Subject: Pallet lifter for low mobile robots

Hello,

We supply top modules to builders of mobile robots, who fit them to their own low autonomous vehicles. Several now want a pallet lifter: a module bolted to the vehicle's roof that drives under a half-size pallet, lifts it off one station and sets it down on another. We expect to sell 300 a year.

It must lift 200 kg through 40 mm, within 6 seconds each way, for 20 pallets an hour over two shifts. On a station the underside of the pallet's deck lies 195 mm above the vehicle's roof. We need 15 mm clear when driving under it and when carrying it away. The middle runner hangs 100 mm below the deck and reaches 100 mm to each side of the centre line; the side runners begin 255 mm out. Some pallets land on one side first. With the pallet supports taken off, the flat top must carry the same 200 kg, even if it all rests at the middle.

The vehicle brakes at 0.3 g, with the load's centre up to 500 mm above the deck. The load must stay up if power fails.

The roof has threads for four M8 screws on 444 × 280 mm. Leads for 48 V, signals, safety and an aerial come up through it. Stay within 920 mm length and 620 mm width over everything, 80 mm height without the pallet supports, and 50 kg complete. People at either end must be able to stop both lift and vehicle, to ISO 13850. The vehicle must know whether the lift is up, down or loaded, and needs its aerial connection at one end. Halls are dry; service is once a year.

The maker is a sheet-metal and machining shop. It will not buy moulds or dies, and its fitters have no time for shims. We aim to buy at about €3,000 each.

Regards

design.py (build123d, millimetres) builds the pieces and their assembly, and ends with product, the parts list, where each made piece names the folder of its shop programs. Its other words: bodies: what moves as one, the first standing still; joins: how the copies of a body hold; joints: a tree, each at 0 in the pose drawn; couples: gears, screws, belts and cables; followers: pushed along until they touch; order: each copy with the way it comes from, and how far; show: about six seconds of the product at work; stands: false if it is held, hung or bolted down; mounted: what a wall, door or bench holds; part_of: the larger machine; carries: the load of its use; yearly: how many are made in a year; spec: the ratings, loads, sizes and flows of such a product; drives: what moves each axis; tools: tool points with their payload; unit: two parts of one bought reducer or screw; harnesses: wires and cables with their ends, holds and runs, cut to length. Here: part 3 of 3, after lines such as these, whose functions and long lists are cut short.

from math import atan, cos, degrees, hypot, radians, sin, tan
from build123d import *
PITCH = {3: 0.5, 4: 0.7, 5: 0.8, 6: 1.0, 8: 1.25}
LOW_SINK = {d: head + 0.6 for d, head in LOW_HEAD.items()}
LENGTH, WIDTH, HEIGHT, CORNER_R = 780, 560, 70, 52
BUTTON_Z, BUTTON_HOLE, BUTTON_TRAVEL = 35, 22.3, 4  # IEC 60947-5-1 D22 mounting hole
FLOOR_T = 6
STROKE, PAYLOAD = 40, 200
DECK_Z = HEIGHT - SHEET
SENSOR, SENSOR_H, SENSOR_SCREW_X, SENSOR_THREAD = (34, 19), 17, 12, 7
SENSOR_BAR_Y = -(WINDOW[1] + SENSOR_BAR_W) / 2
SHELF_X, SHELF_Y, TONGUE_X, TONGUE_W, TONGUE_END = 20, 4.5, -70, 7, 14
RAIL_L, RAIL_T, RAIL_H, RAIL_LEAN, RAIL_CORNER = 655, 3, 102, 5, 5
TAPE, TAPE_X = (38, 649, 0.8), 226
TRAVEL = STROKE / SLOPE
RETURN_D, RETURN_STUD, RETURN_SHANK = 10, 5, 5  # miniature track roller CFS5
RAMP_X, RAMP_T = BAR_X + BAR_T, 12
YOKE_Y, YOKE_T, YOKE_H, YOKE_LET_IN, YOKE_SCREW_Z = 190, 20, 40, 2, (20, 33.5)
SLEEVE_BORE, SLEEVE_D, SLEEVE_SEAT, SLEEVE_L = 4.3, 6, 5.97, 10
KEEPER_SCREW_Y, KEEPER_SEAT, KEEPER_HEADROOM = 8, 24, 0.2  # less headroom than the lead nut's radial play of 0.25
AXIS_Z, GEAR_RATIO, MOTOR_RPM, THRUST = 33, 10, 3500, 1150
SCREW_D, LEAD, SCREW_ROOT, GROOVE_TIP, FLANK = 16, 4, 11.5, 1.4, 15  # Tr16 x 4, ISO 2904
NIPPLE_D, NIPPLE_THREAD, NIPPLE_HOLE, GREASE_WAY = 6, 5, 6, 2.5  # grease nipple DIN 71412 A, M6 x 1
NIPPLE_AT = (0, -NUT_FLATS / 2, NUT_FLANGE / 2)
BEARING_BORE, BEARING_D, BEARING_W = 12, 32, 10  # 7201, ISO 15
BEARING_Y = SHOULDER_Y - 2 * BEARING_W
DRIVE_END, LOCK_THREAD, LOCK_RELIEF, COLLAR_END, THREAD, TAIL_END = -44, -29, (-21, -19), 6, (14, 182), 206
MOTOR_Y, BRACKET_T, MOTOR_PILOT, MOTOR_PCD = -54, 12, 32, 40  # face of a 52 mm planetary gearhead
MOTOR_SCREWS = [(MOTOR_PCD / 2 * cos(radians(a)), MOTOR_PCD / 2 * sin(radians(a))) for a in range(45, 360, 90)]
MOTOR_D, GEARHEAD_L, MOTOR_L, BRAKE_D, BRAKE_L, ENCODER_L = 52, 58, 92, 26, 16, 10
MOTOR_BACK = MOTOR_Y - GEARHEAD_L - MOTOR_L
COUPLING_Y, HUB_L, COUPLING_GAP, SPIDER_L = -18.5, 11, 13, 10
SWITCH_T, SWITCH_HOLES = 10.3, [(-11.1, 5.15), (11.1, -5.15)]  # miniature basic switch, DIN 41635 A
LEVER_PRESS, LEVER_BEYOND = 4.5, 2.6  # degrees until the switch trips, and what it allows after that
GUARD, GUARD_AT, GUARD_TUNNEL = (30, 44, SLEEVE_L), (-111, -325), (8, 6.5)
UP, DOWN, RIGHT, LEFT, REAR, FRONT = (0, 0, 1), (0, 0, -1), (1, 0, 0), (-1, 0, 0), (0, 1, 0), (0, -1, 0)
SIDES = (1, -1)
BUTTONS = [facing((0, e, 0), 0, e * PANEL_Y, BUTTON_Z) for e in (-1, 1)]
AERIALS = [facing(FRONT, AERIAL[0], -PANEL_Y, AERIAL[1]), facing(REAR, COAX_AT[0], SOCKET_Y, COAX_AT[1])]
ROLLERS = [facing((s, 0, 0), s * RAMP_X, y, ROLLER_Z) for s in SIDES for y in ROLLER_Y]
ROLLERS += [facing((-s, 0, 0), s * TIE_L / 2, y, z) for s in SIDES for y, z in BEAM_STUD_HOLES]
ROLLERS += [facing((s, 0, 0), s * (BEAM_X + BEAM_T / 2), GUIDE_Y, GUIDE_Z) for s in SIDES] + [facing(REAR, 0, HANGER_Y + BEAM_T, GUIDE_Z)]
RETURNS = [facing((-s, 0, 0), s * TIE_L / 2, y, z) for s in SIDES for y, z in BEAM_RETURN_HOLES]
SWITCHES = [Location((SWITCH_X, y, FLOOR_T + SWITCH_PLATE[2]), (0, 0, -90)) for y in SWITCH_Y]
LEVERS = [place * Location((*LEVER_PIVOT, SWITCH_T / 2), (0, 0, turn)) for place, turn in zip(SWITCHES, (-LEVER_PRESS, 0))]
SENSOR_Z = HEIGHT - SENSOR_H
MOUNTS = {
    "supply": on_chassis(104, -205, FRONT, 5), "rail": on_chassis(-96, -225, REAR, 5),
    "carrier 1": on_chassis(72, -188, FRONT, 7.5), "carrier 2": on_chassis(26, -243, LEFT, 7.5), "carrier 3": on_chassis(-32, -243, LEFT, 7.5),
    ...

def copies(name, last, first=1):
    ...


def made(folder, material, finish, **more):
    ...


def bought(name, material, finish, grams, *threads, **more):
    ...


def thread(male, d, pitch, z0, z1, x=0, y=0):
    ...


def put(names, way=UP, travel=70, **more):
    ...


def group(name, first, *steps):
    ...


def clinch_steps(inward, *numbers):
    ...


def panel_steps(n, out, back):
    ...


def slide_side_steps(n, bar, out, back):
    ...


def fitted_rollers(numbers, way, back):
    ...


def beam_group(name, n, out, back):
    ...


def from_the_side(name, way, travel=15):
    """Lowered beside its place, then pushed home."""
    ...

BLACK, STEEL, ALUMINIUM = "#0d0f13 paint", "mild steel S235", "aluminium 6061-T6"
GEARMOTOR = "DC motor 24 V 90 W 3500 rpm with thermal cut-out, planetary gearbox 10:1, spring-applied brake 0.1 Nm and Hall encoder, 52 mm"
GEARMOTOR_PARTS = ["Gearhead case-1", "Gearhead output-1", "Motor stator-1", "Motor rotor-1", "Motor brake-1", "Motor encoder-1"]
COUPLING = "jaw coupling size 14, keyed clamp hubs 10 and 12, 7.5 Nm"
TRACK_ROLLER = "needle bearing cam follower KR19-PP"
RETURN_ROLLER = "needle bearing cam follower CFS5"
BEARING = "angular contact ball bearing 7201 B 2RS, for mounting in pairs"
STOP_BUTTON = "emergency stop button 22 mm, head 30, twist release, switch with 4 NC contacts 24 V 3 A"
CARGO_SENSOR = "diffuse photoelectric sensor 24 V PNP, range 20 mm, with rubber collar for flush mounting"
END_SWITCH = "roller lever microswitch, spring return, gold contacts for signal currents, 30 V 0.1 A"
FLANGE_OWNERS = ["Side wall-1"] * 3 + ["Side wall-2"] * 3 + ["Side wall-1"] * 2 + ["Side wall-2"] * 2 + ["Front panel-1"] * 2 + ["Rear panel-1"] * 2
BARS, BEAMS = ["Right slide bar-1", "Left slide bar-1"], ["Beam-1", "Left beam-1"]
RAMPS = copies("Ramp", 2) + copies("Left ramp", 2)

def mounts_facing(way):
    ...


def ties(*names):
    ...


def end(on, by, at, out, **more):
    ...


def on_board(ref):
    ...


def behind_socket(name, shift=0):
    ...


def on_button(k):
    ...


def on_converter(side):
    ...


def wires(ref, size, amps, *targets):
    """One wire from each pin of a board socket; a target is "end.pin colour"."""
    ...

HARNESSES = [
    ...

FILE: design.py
    {"name": "24 V rail", "after": "Tie mount-1", "holds": ties("rail"), "ends": {"board": on_board("J1"), "converter": on_converter(-1)},
     "runs": [["converter", 100, [-82, -280, 23], "rail", 100, [-98, -190, 35], [-99, -166, 55], "board"]],
     "wires": wires("J1", "1 mm2", 7.4, "converter.1 red", "converter.2 black")},
    {"name": "Motor", "after": "Foot screw-7", "holds": ties("motor"),
     "ends": {"board": on_board("J2"), "motor": end("Motor stator-1", "lead", (-MOTOR_D / 2, MOTOR_BACK + 14, AXIS_Z), LEFT, row=REAR, pitch=3)},
     "runs": [{"via": ["motor", 70, [-40, -172, 26], "motor tie", 100, [-42, -100, 28], [-56, -78, 47], "board"], "cover": "twisted"}],
     "wires": wires("J2", "1 mm2", 7, "motor.1 red", "motor.2 black")},
    {"name": "Encoder and brake", "after": "Foot screw-7", "holds": ties("encoder"),
     "ends": {"board": on_board("J3"), "brake": end("Motor brake-1", "lead", (-BRAKE_D / 2, MOTOR_BACK - BRAKE_L / 2, AXIS_Z), LEFT, row=REAR, pitch=1.6),
              "hall": end("Motor encoder-1", "lead", (-BRAKE_D / 2, MOTOR_BACK - BRAKE_L - ENCODER_L / 2, AXIS_Z), LEFT, row=REAR, pitch=1.6)},
     "runs": [["brake", 80, [-44, -200, 25], "encoder"], {"via": ["hall", 100, [-51, -212, 25], "encoder", 75, [-55, -135, 28], [-61, -120, 40], "board"], "cover": "grey braid"}],
     "wires": wires("J3", "AWG26", 0.2, "hall.1 red", "hall.2 black", "hall.3 yellow", "hall.4 green", "brake.1 brown", "brake.2 blue")},
    {"name": "Carrier", "after": "Foot screw-7", "holds": ties("carrier"),
     "ends": {"board": on_board("J4"), "signal": behind_socket("signal"), "safety": behind_socket("safety")},
     "runs": [["signal", 75, "carrier 1"], ["safety", 85, "carrier 1"],
              {"via": ["carrier 1", 85, "carrier 2", 59, "carrier 3", 145, [-70, -215, 28], [-78, -166, 53], "board"], "cover": "braid"}],
     "wires": wires("J4", "AWG24", 0.1, "signal.1 white", "signal.2 brown", "signal.3 green", "signal.4 yellow", "signal.5 grey", "signal.6 pink",
                    "safety.9 black", "safety.10 violet", "safety.1 brown", "safety.2 white", "safety.3 green", "safety.4 yellow",
                    "safety.5 red", "safety.7 orange", "safety.6 blue", "safety.8 blue")},
    {"name": "Stops and switches", "after": mounts_facing(FRONT)[0],
     "holds": {**ties("trunk"), "guard": {"by": "Cable guard-1", "at": (*GUARD_AT, FLOOR_T + GUARD_TUNNEL[1] / 2), "along": FRONT}},
     "ends": {"board": on_board("J5"), "front": on_button(1), "rear": on_button(2),
              **{name: end(f"End switch-{k}", "spade 4.8", (SWITCHES[k - 1] * Pos(0, -8, SWITCH_T / 2)).position, LEFT, row=REAR, pitch=10)
                 for k, name in ((1, "down"), (2, "up"))}},
     "runs": [{"via": ["board", 110, [-115, -171, 53], [-111, -200, 30], "trunk 1", 100, "guard", 120, [-135, -370, 17], "trunk 2",
                       135, [-256, -366, 18], "trunk 3", 107, "trunk 4", 112, "trunk 5", 127, "trunk 6", 137, "trunk 7", 128, "trunk 8",
                       145, [-257, 367, 42], "trunk 9", 135, "trunk 10"], "cover": "braid"},
              ["guard", 135, [-100, -362, 27], [-60, -350, 35], "front"], ["trunk 5", 85, [-251, -46, 13], "up"],
              ["trunk 6", 85, [-251, 78, 13], "down"], ["trunk 10", 75, "rear"]],
     "wires": [*wires("J5", "AWG24", 0.1, "rear.32 pink", "rear.42 violet", "down.1 black", "up.1 black", "down.2 blue", "up.2 grey",
                      "front.41 orange", "front.31 red", "rear.22 yellow", "front.21 green", "rear.12 white", "front.11 brown"),
               *[[f"LINK_{k}", f"front.{k}2", f"rear.{k}1", f"AWG24 {colour}", 0.1] for k, colour in enumerate(("brown", "green", "red", "orange"), 1)]]},
    {"name": "Cargo sensor", "after": "Fork screw-1",
     "holds": {"tongue": {"tie": "Sensor bracket-1", "at": (TONGUE_X + 9, 0, SENSOR_Z + 1.6), "along": LEFT}, **ties("sensor")},
     "ends": {"board": on_board("J6"), "eye": end("Cargo sensor-1", "JST PH 3", (-SENSOR[0] / 2, 0, SENSOR_Z + 5), LEFT, row=REAR)},
     "runs": [{"via": ["eye", 44, "tongue", 125, [-92, 16, 54], [-101, 46, 32], "sensor", 60, [-109, -6, 24], [-113, -18, 37], "board"], "cover": "braid"}],
     "wires": wires("J6", "AWG26 flex", 0.03, "eye.1 brown", "eye.3 blue", "eye.2 black")},
    {"name": "Aerial", "after": "Wall screw-1", "holds": ties("coax"),
     "ends": {name: end(f"Aerial socket-{k}", "SMA", (AERIALS[k - 1] * Pos(0, 0, -10)).position, way) for k, name, way in ((1, "outside", REAR), (2, "inside", FRONT))},
     "runs": [["inside", 85, "coax 1", 60, "coax 2", 150, [-60, -238, 10], "coax 3", 43, "outside"]],
     "cables": [{"kind": "coax RG316", "d": 2.5, "from": "inside", "to": "outside"}]},
]

product = {
    "name": "Pallet lifter module for a mobile robot, 200 kg",
    "yearly": 300,
    "pieces": {
        "Floor": made("floor", ALUMINIUM, "aluminium"),
        "Side wall": made("side_wall", "steel DC01", BLACK),
        "Front panel": made("front_panel", "steel DC01", BLACK),
        "Rear panel": made("rear_panel", "steel DC01", BLACK),
        "Trim": made("trim", ALUMINIUM, "aluminium"),
        "Rim": made("rim", "steel DC01", BLACK),
        "Lifting plate": made("lifting_plate", STEEL, BLACK),
        "Sensor bar": made("sensor_bar", "structural steel S355", "zinc steel"),
        "Sensor bracket": made("sensor_bracket", "steel DC01", BLACK),
        "Rail": made("rail", "structural steel S355", BLACK),
        "Grip tape": made("grip_tape", "PET", "#24272c plastic"),
        "Middle tape": made("middle_tape", "PET", "#24272c plastic"),
        "Beam": made("beam", STEEL, "zinc steel"),
        "Left beam": made("left_beam", STEEL, "zinc steel"),
        "Tie": made("tie", ALUMINIUM, "aluminium"),
        "Guide hanger": made("guide_hanger", STEEL, "zinc steel"),
        "Guide fork": made("guide_fork", "wear steel 450 HB", "blackened steel"),
        "Track": made("track", "wear steel 450 HB", "blackened steel"),
        "Ramp": made("ramp", "steel C45", "blackened steel"),
        "Left ramp": made("left_ramp", "steel C45", "blackened steel"),
        "Right slide bar": made("right_slide_bar", ALUMINIUM, "aluminium"),
        "Left slide bar": made("left_slide_bar", ALUMINIUM, "aluminium"),
        "Yoke": made("yoke", "steel C45", "zinc steel"),
        "Keeper": made("keeper", "acetal (POM)", "white plastic"),
        "Hold-down post": made("hold_down_post", ALUMINIUM, "aluminium"),
        "Hold-down plate": made("hold_down_plate", "structural steel S355", "zinc steel"),
        "Switch cam": made("switch_cam", "acetal (POM)", "white plastic"),
        "Lead screw": made("lead_screw", "steel C45", "steel", threads=[thread(True, BEARING_BORE, 1, LOCK_THREAD, LOCK_RELIEF[0])]),
        "Thrust block": made("thrust_block", ALUMINIUM, "aluminium"),
        "Tail block": made("tail_block", ALUMINIUM, "aluminium"),
        "Motor bracket": made("motor_bracket", ALUMINIUM, "aluminium"),
        "Bearing cap": made("bearing_cap", "structural steel S355", "zinc steel"),
        "Switch plate": made("switch_plate", STEEL, "zinc steel"),
        "Electrical plate": made("electrical_plate", "galvanised steel DX51D", "zinc steel"),
        "Cable guard": made("cable_guard", "acetal (POM)", "white plastic"),
        "Control board": made("control_board", "FR4", "green plastic"),

        "Gearhead case": bought(GEARMOTOR, "steel", "steel", 380, *[thread(False, 5, 0.8, 0, -10, x, y) for x, y in MOTOR_SCREWS]),
        "Gearhead output": bought(GEARMOTOR, "steel", "steel", 290),
        "Motor stator": bought(GEARMOTOR, "steel", "black paint", 560),
        "Motor rotor": bought(GEARMOTOR, "steel", "copper", 340),
        "Motor brake": bought(GEARMOTOR, "steel", "zinc steel", 45),
        "Motor encoder": bought(GEARMOTOR, "PA6", "black plastic", 10),
        "Screw hub": bought(COUPLING, "aluminium", "aluminium", 20),
        "Motor hub": bought(COUPLING, "aluminium", "aluminium", 19),
        "Coupling spider": bought(COUPLING, "TPU", "red plastic", 5),
        "Key": bought("parallel key DIN 6885 A 3x3x8", "steel", "steel", 0.5),
        "Lead nut": bought("self-lubricating flange nut Tr16x4, bronze with graphite plugs, with grease hole", "phosphor bronze", "bronze", 240,
                           {"male": False, "d": NIPPLE_D, "pitch": 1, "from": NIPPLE_AT, "to": Vector(NIPPLE_AT) + (0, NIPPLE_HOLE, 0)}),
        "Grease nipple": bought("grease nipple DIN 71412 A M6x1", "steel", "zinc steel", 2.5, thread(True, NIPPLE_D, 1, 0, -NIPPLE_THREAD)),
        **{name: bought(f"steel spacer sleeve {SLEEVE_BORE}x{SLEEVE_D}x{length}", "steel", "zinc steel", grams)
           for name, length, grams in (("Keeper sleeve", KEEPER_SEAT, 2.6), ("Cam sleeve", SLEEVE_L, 1.1), ("Guard sleeve", SLEEVE_L, 1.1))},
        "Locknut": bought("self-locking shaft nut GUK M12x1", "steel", "zinc steel", 11, thread(False, 12, 1, 0, 7.6)),
        "Bearing inner ring": bought(BEARING, "bearing steel 100Cr6", "steel", 12),
        "Bearing outer ring": bought(BEARING, "bearing steel 100Cr6", "steel", 25),
        "Tail bush": bought("oiled sintered bronze bush 10x14x16", "sintered bronze", "bronze", 8),
        "Roller stud": bought(TRACK_ROLLER, "bearing steel 100Cr6", "steel", 17, thread(True, 8, 1.25, -10, -20)),
        "Roller": bought(TRACK_ROLLER, "bearing steel 100Cr6", "steel", 12),
        "Return stud": bought(RETURN_ROLLER, "bearing steel 100Cr6", "steel", 3, thread(True, RETURN_STUD, PITCH[RETURN_STUD], -RETURN_SHANK, -10)),
        "Return roller": bought(RETURN_ROLLER, "bearing steel 100Cr6", "steel", 2.3),
        "Buffer": bought("polyurethane buffer 15x20, 98 Shore A, with M4 stud", "TPU", "#c98a2b plastic", 7, thread(True, 4, 0.7, 0, -10)),
        "Stop body": bought(STOP_BUTTON, "PA6", "#0f9b8e plastic", 14, thread(True, 22, 1, 0, -11)),
        "Stop head": bought(STOP_BUTTON, "PA6", "#e0101c plastic", 10),
        "Stop contacts": bought(STOP_BUTTON, "PA6", "grey plastic", 22),

        "Stop nut": bought("ring nut M22x1", "PA6", "black plastic", 2, thread(False, 22, 1, 0, 6)),
        "Stop disc": bought("yellow legend disc 60 x 22.3", "PC", "#f5e01e plastic", 3),
        "Blanking plug": bought("snap-in blanking plug 16", "PA6", "#1b2028 plastic", 1),
        "Gland": bought("cable gland M16x1.5 with sealing pin", "PA6", "black plastic", 8, thread(True, 16, 1.5, 0, -8)),
        "Panel nut": bought("gland locknut M16x1.5", "PA6", "black plastic", 1, thread(False, 16, 1.5, 0, 5)),
        "Socket nut": bought("brass locknut M16x1.5", "brass", "nickel", 6, thread(False, 16, 1.5, 0, 5)),
        "Rivet nut": bought("flat head rivet nut M6", "steel", "blackened steel", 4, thread(False, 6, 1, -5, -13)),
        "Aerial socket": bought("SMA bulkhead feed-through, 50 ohm", "brass", "gold", 4, thread(True, 6.35, 0.706, -2, 11)),
        "Aerial nut": bought("SMA nut 1/4-36 with lock washer", "brass", "gold", 0.6, thread(False, 6.35, 0.706, 0, 2.6)),
        "Signal socket": bought("M12 panel socket, 8 pins A-coded, 30 V 2 A", "brass", "nickel", 22, thread(True, 16, 1.5, 0, -10)),
        "Safety socket": bought("M12 panel socket, 12 pins A-coded, 30 V 1.5 A", "brass", "nickel", 22, thread(True, 16, 1.5, 0, -10)),
        "Power socket": bought("M12 power inlet socket, T-coded, 63 V 12 A", "brass", "nickel", 24, thread(True, 16, 1.5, 0, -10)),
        "Fuse holder": bought("panel fuse holder with fuse 5x20 T 6.3 A 125 V DC", "PA6", "black plastic", 8, thread(True, 12, 1, 0, -11)),
        "Fuse nut": bought("panel nut M12x1", "PA6", "black plastic", 0.5, thread(False, 12, 1, 0, 3)),
        "Converter": bought("DC/DC converter 48 V to 24 V 12.5 A, constant-current limit, 94% efficient", "aluminium", "dark grey paint", 330),
        "End switch": bought(END_SWITCH, "PBT-GF30", "#15606b plastic", 7),
        "Switch lever": bought(END_SWITCH, "stainless steel", "stainless steel", 1),
        "Cargo sensor": bought(CARGO_SENSOR, "ABS", "#2a1418 plastic", 12, *[thread(False, 3, 0.5, 0, SENSOR_THREAD, s * SENSOR_SCREW_X) for s in SIDES]),
        "Sensor seal": bought(CARGO_SENSOR, "rubber NBR", "black rubber", 0.6),
        "Grommet": bought("edge grommet 80 x 50", "rubber EPDM", "black rubber", 5),
        "Tie mount": bought("self-adhesive cable tie mount 13 x 13", "PA6", "white plastic", 0.4),
        **{name: bought(f"countersunk socket screw DIN 7991 M{d}x{length}", "steel", "zinc steel", grams, thread(True, d, PITCH[d], (d - LOW_SINK[d]) / 2, -length))
           for name, d, length, grams in (("Wall screw", 4, 10, 1.2), ("Rim screw", 4, 10, 1.2), ("Trim screw", 4, 20, 2), ("Plate screw", 5, 12, 2.2),
                                          ("Hold-down screw", 5, 45, 7))},
        **{name: {"bought": standard, "finish": "steel" if "2338" in standard else "zinc steel"} for standard, names in {
            "CLINCH M4": ["Wall nut", "Rim nut"], "STANDOFF M3x10": ["Standoff"], "STUD M4x12": ["Converter stud"],
            "ISO10642 M4x8": ["Track screw"], "ISO10642 M5x20": ["Yoke screw"], "ISO10642 M6x25": ["Tie screw", "Hanger screw"],
            "ISO4762 M3x6": ["Board screw"], "ISO4762 M3x8": ["Sensor screw"], "ISO4762 M3x14": ["Switch screw"], "ISO4762 M4x8": ["Chassis screw"],
            "ISO4762 M4x10": ["Slot screw"], "ISO4762 M4x14": ["Cap screw"], "ISO4762 M4x16": ["Guard screw"], "ISO4762 M4x20": ["Cam screw"],
            "ISO4762 M4x30": ["Keeper screw"], "ISO4762 M5x14": ["Motor screw"],
            "ISO4762 M5x20": ["Foot screw", "Fork screw", "Sensor bar screw"], "ISO4017 M5x25": ["Nut screw"],
            "ISO4762 M6x20": ["Ramp screw"], "ISO4017 M6x20": ["Rail screw"], "ISO4032 M4": ["Converter nut"],
            "ISO2338 5x20": ["Ramp dowel", "Foot dowel", "Fork dowel", "Sensor bar dowel"],
            "ISO4032 M8": ["Roller nut"], "ISO7089 M4": ["Slot washer", "Chassis washer", "Keeper washer", "Cam washer", "Guard washer"],
            "ISO7089 M8": ["Roller washer"]}.items() for name in names},
    },
    "bodies": {
        "housing": ["Floor-1"],
        "platform": ["Lifting plate-1", "Sensor bar-1", "Sensor bracket-1", "Cargo sensor-1", "Sensor seal-1", *copies("Sensor screw", 4), *copies("Plate screw", 6),
                     *copies("Rail", 2), *copies("Grip tape", 4), "Middle tape-1", *copies("Rail screw", 4), *BEAMS, *copies("Tie", 2),
                     *copies("Tie screw", 8), "Guide hanger-1", *copies("Hanger screw", 2), *copies("Return stud", 4),
                     *copies("Roller stud", 15, 9), *copies("Roller washer", 15, 9), *copies("Roller nut", 15, 9),
                     *copies("Sensor bar screw", 4), *copies("Sensor bar dowel", 2)],
        "slide": ["Yoke-1", *BARS, *copies("Yoke screw", 4), *RAMPS, *copies("Ramp dowel", 8), *copies("Ramp screw", 8),
                  *copies("Roller stud", 8), *copies("Roller washer", 8), *copies("Roller nut", 8), "Switch cam-1", *copies("Cam screw", 2),
                  *copies("Cam sleeve", 2), *copies("Cam washer", 2), "Lead nut-1", "Grease nipple-1", *copies("Nut screw", 2)],
        "spindle": ["Lead screw-1", *copies("Bearing inner ring", 2), "Locknut-1", "Key-1", "Screw hub-1", "Coupling spider-1", "Motor hub-1",
                    "Gearhead output-1"],
        "rotor": ["Motor rotor-1"],
        **{f"roller {k}": [f"Roller-{k}"] for k in range(1, 16)},
        **{f"return roller {k}": [f"Return roller-{k}"] for k in range(1, 5)},
        **{f"lever {k}": [f"Switch lever-{k}"] for k in (1, 2)},
        **{f"button {k}": [f"Stop head-{k}"] for k in (1, 2)},
    },
    "joins": [
        *[[f"{nut}-{k}", owner, "press"] for nut in ("Wall nut", "Rim nut") for k, owner in enumerate(FLANGE_OWNERS, 1)],
        *[[nut, "Front panel-1" if k < 4 else "Rear panel-1", "crimp"] for k, nut in enumerate(copies("Rivet nut", 8))],
        *[[plug, "Side wall-1", "snap"] for plug in copies("Blanking plug", 2)],
        *[[f"Grip tape-{k}", f"Rail-{k}", "glue"] for k in (1, 2)],
        *[[strip, "Lifting plate-1", "glue"] for strip in ("Grip tape-3", "Grip tape-4", "Middle tape-1")],
        ["Grommet-1", "Floor-1", "glue"],
        *[[f"Sensor bar dowel-{k}", beam, "press"] for k, beam in enumerate(BEAMS, 1)],
        *[[pin, BARS[k // 4], "press"] for k, pin in enumerate(copies("Ramp dowel", 8))],
        *[[pin, "Floor-1", "press"] for pin in copies("Foot dowel", 4) + copies("Fork dowel", 6)],
        *[[part, "Electrical plate-1", "press"] for part in copies("Standoff", 6) + copies("Converter stud", 4)],
        *[[part, f"Keeper-{k // 2 + 1}", "press"] for k, part in enumerate(copies("Keeper sleeve", 8))],
        *[[part, owner, "press"] for name, owner in (("Cam sleeve", "Switch cam-1"), ("Guard sleeve", "Cable guard-1")) for part in copies(name, 2)],
        ["Tail bush-1", "Tail block-1", "press"],
        ["Screw hub-1", "Lead screw-1", "clamp"],
        ["Motor hub-1", "Gearhead output-1", "clamp"],
        *[[f"Tie mount-{k}", on, "glue"] for k, (on, *_) in enumerate(MOUNTS.values(), 1)],
    ],
    "joints": [
        {"name": "lift", "type": "slide", "on": "housing", "moves": "platform", "at": [0, 0, HEIGHT], "axis": UP, "range": [0, STROKE]},
        {"name": "ramp slide", "type": "slide", "on": "housing", "moves": "slide", "at": [0, YOKE_Y, AXIS_Z], "axis": FRONT, "range": [0, TRAVEL]},
        {"name": "lead screw", "type": "hinge", "on": "housing", "moves": "spindle", "at": [0, BEARING_Y + BEARING_W, AXIS_Z], "axis": REAR},
        {"name": "motor", "type": "hinge", "on": "housing", "moves": "rotor", "at": [0, MOTOR_Y - GEARHEAD_L, AXIS_Z], "axis": REAR},
        *[{"name": f"roller {k}", "type": "hinge", "on": "slide" if k <= 8 else "platform", "moves": f"roller {k}",
           "at": (place * Pos(0, 0, RAMP_T / 2)).position, "axis": RIGHT if k < 15 else REAR} for k, place in enumerate(ROLLERS, 1)],
        *[{"name": f"return roller {k}", "type": "hinge", "on": "platform", "moves": f"return roller {k}",
           "at": (place * Pos(0, 0, 4)).position, "axis": RIGHT} for k, place in enumerate(RETURNS, 1)],
        {"name": "down switch", "type": "hinge", "on": "housing", "moves": "lever 1", "at": LEVERS[0].position, "axis": UP, "range": [-LEVER_BEYOND, LEVER_PRESS]},
        {"name": "up switch", "type": "hinge", "on": "housing", "moves": "lever 2", "at": LEVERS[1].position, "axis": UP, "range": [-LEVER_BEYOND - LEVER_PRESS, 0]},
        *[{"name": name, "type": "slide", "on": "housing", "moves": f"button {k}", "at": BUTTONS[k - 1].position, "axis": way, "range": [0, BUTTON_TRAVEL]}
          for k, name, way in ((1, "front stop", REAR), (2, "rear stop", FRONT))],  # the heads also latch, and turn to release
    ],
    "couples": [
        {"follows": "lead screw", "drive": "ramp slide", "ratio": 360 / LEAD, "between": ["Lead screw-1", "Lead nut-1"]},
        {"follows": "motor", "drive": "lead screw", "ratio": GEAR_RATIO, "between": ["Motor rotor-1", "Gearhead output-1"], "unit": True},
        *[{"follows": f"roller {k}", "drive": "ramp slide", "between": [f"Roller-{k}", f"Track-{(k + 3) // 4}"], "friction": True} for k in range(1, 9)],
        *[{"follows": f"roller {k + 8}", "drive": "ramp slide", "between": [f"Roller-{k + 8}", RAMPS[k - 1]], "friction": True} for k in range(1, 5)],
        *[{"follows": f"roller {k + 12}", "drive": "lift", "between": [f"Roller-{k + 12}", f"Guide fork-{k}"], "friction": True} for k in (1, 2)],
    ],
    "followers": [
        *[{"joint": "lift", "between": [f"Roller-{k + 8}", RAMPS[k - 1]], "toward": -1} for k in range(1, 5)],
        {"joint": "down switch", "between": ["Switch lever-1", "Switch cam-1"], "toward": 1},
        {"joint": "up switch", "between": ["Switch lever-2", "Switch cam-1"], "toward": 1},
    ],
    "drives": [{"joint": "ramp slide", "by": ["Motor stator-1", "Motor rotor-1"], "rated": THRUST, "peak": 1700, "speed": MOTOR_RPM / GEAR_RATIO * LEAD / 60, "brake": True}],
    "tools": [{"on": "Lifting plate-1", "at": [0, 0, HEIGHT], "payload_kg": PAYLOAD}],
    "carries": [{"on": copies("Rail", 2), "newtons": PAYLOAD * 9.81}],
    # Four M8 screws of the carrier hold the floor; they and the carrier's leads are left out
    "part_of": "autonomous mobile robot", "stands": False, "mounted": ["Floor-1"],
    "harnesses": HARNESSES,
    "order": [
        {"put": ["Floor-1"]},
        put([*copies("Track", 2), "Grommet-1"]),
        put(copies("Track screw", 12)),
        group("spindle", "Thrust block-1",
              *[put([f"Bearing inner ring-{k}", f"Bearing outer ring-{k}"], FRONT, 30) for k in (2, 1)],
              put("Lead screw-1", REAR), put("Locknut-1", FRONT, 30), put("Bearing cap-1", FRONT, 30), put(copies("Cap screw", 4), FRONT, 30),
              put("Key-1", UP, 30), put("Screw hub-1", FRONT, 20), put("Coupling spider-1", FRONT, 20), put(copies("Buffer", 2), REAR, 20)),
        put("@spindle"), put(copies("Foot dowel", 2)), put(copies("Foot screw", 4)),
        group("cam", "Switch cam-1", put(copies("Cam sleeve", 2), LEFT, 30)),
        group("slide", "Yoke-1", *slide_side_steps(1, BARS[0], RIGHT, LEFT), *slide_side_steps(2, BARS[1], LEFT, RIGHT),
              put("@cam", LEFT, 20), put(copies("Cam washer", 2), LEFT, 20), put(copies("Cam screw", 2), LEFT, 40)),
        put("@slide", REAR, 80),
        put("Lead nut-1", REAR, 72, lead=LEAD, at=[0, YOKE_Y, AXIS_Z]),
        put(copies("Nut screw", 2), REAR, 40), put("Grease nipple-1"),
        group("tail", "Tail block-1", put("Tail bush-1", FRONT, 20), put(copies("Buffer", 4, 3), FRONT, 20)),
        put("@tail", REAR, 50), put(copies("Foot dowel", 4, 3)), put(copies("Foot screw", 6, 5)),
        *[group(f"keeper {k}", f"Keeper-{k}", put(copies("Keeper sleeve", 2 * k, 2 * k - 1), DOWN, 30)) for k in range(1, 5)],
        *[put(f"@keeper {k}") for k in range(1, 5)], put(copies("Keeper washer", 8)), put(copies("Keeper screw", 8)),
        put(copies("Hold-down post", 2)), put(copies("Hold-down plate", 2)), put(copies("Hold-down screw", 4)),
        put(copies("Switch plate", 2)), put(copies("Slot washer", 4)), put(copies("Slot screw", 4)),
        *[put([f"End switch-{k}", f"Switch lever-{k}"]) for k in (1, 2)], put(copies("Switch screw", 4)),
        group("electrics", "Electrical plate-1", put(copies("Standoff", 6) + copies("Converter stud", 4), DOWN, 20),
              put(["Signal socket-1", "Safety socket-1", "Power socket-1", "Fuse holder-1"], REAR, 40),
              put([*copies("Socket nut", 3), "Fuse nut-1"], FRONT, 40), put("Aerial socket-2", FRONT, 20), put("Aerial nut-2", REAR, 20),
              put(["Converter-1", "Control board-1"]), put(copies("Converter nut", 4) + copies("Board screw", 6))),
        put("@electrics"), put(copies("Chassis washer", 4)), put(copies("Chassis screw", 4)), put(mounts_facing(UP)),
        group("motor", "Motor bracket-1", put(GEARMOTOR_PARTS, FRONT, 40), put(copies("Motor screw", 4), REAR, 40), put("Motor hub-1", REAR, 20)),
        {"put": ["@motor"], "path": [(0, -COUPLING_GAP, 0), (0, 0, HEIGHT)]}, put(copies("Foot screw", 8, 7)),
        # The beams come from the sides, before the walls, so that the return rollers enter their grooves
        beam_group("right beam", 1, RIGHT, LEFT), beam_group("left beam", 2, LEFT, RIGHT),
        group("hanger", "Guide hanger-1", *fitted_rollers((15,), REAR, FRONT)),
        group("sensor", "Sensor bar-1", put("Sensor bracket-1", DOWN), put(copies("Sensor screw", 2), DOWN),
              put(["Cargo sensor-1", "Sensor seal-1"]), put(copies("Sensor screw", 4, 3), DOWN)),
        group("frame", "@right beam", put(copies("Tie", 2), LEFT, 30), put("@sensor", LEFT, 30),
              put(copies("Tie screw", 4) + copies("Sensor bar screw", 2), RIGHT, 40), put("@hanger", REAR, 30), put(copies("Hanger screw", 2), REAR, 40)),
        from_the_side("@frame", RIGHT, 8), from_the_side("@left beam", LEFT), put(copies("Tie screw", 8, 5) + copies("Sensor bar screw", 4, 3), LEFT, 40),
        *[from_the_side(f"Guide fork-{k}", way) for k, way in enumerate((RIGHT, LEFT, REAR), 1)], put(copies("Fork dowel", 6)), put(copies("Fork screw", 6)),
        # The clinch nuts of walls and panels go in before the powder coat
        group("right wall", "Side wall-1", *clinch_steps(LEFT, 1, 2, 3), *clinch_steps(REAR, 7), *clinch_steps(FRONT, 8), put(copies("Blanking plug", 2), FRONT, 20)),
        group("left wall", "Side wall-2", *clinch_steps(RIGHT, 4, 5, 6), *clinch_steps(REAR, 9), *clinch_steps(FRONT, 10),
              put(copies("Gland", 2), REAR, 20), put(copies("Panel nut", 2), FRONT, 30)),
        group("front", "Front panel-1", *panel_steps(1, FRONT, REAR), put("Aerial socket-1", REAR, 40), put("Aerial nut-1", FRONT, 20)),
        group("rear", "Rear panel-1", *panel_steps(2, REAR, FRONT)),
        put("@right wall"), put("@left wall"), put("@front"), put("@rear"),
        put(copies("Wall screw", 14), DOWN, 20),
        *[{"put": mounts_facing(way), "path": [Vector(way) * 45, (0, 0, 70)]} for way in (RIGHT, REAR, FRONT)],
        group("guard", "Cable guard-1", put(copies("Guard sleeve", 2), DOWN, 20)),
        put("@guard"), put(copies("Guard washer", 2)), put(copies("Guard screw", 2)),
        put("Lifting plate-1"), put(copies("Plate screw", 6)), put([*copies("Grip tape", 4, 3), "Middle tape-1"]),
        put(copies("Trim", 2)), put("Rim-1"), put(copies("Trim screw", 6) + copies("Rim screw", 8)),
        put(copies("Rail", 2)), put(copies("Rail screw", 4)), put(copies("Grip tape", 2)),
    ],
    "show": [{"move": {"ramp slide": to}, "seconds": 5.2, "steady": True} for to in (TRAVEL, 0)],
    "spec": {"size": [WIDTH, 825, HEIGHT + RAIL_H + TAPE[2]], "grams": 44000, "volts": 48, "watts": 130,
             "loads": [{"on": "Sensor bar-1", "newtons": PAYLOAD * 9.81, "way": DOWN, "at": [0, SENSOR_BAR_Y, DECK_Z]}],
             "work": [{"drive": "ramp slide", "by": "motor", "out": "lift", "travel": STROKE, "newtons": PAYLOAD * 9.81, "rated": THRUST}]},
}
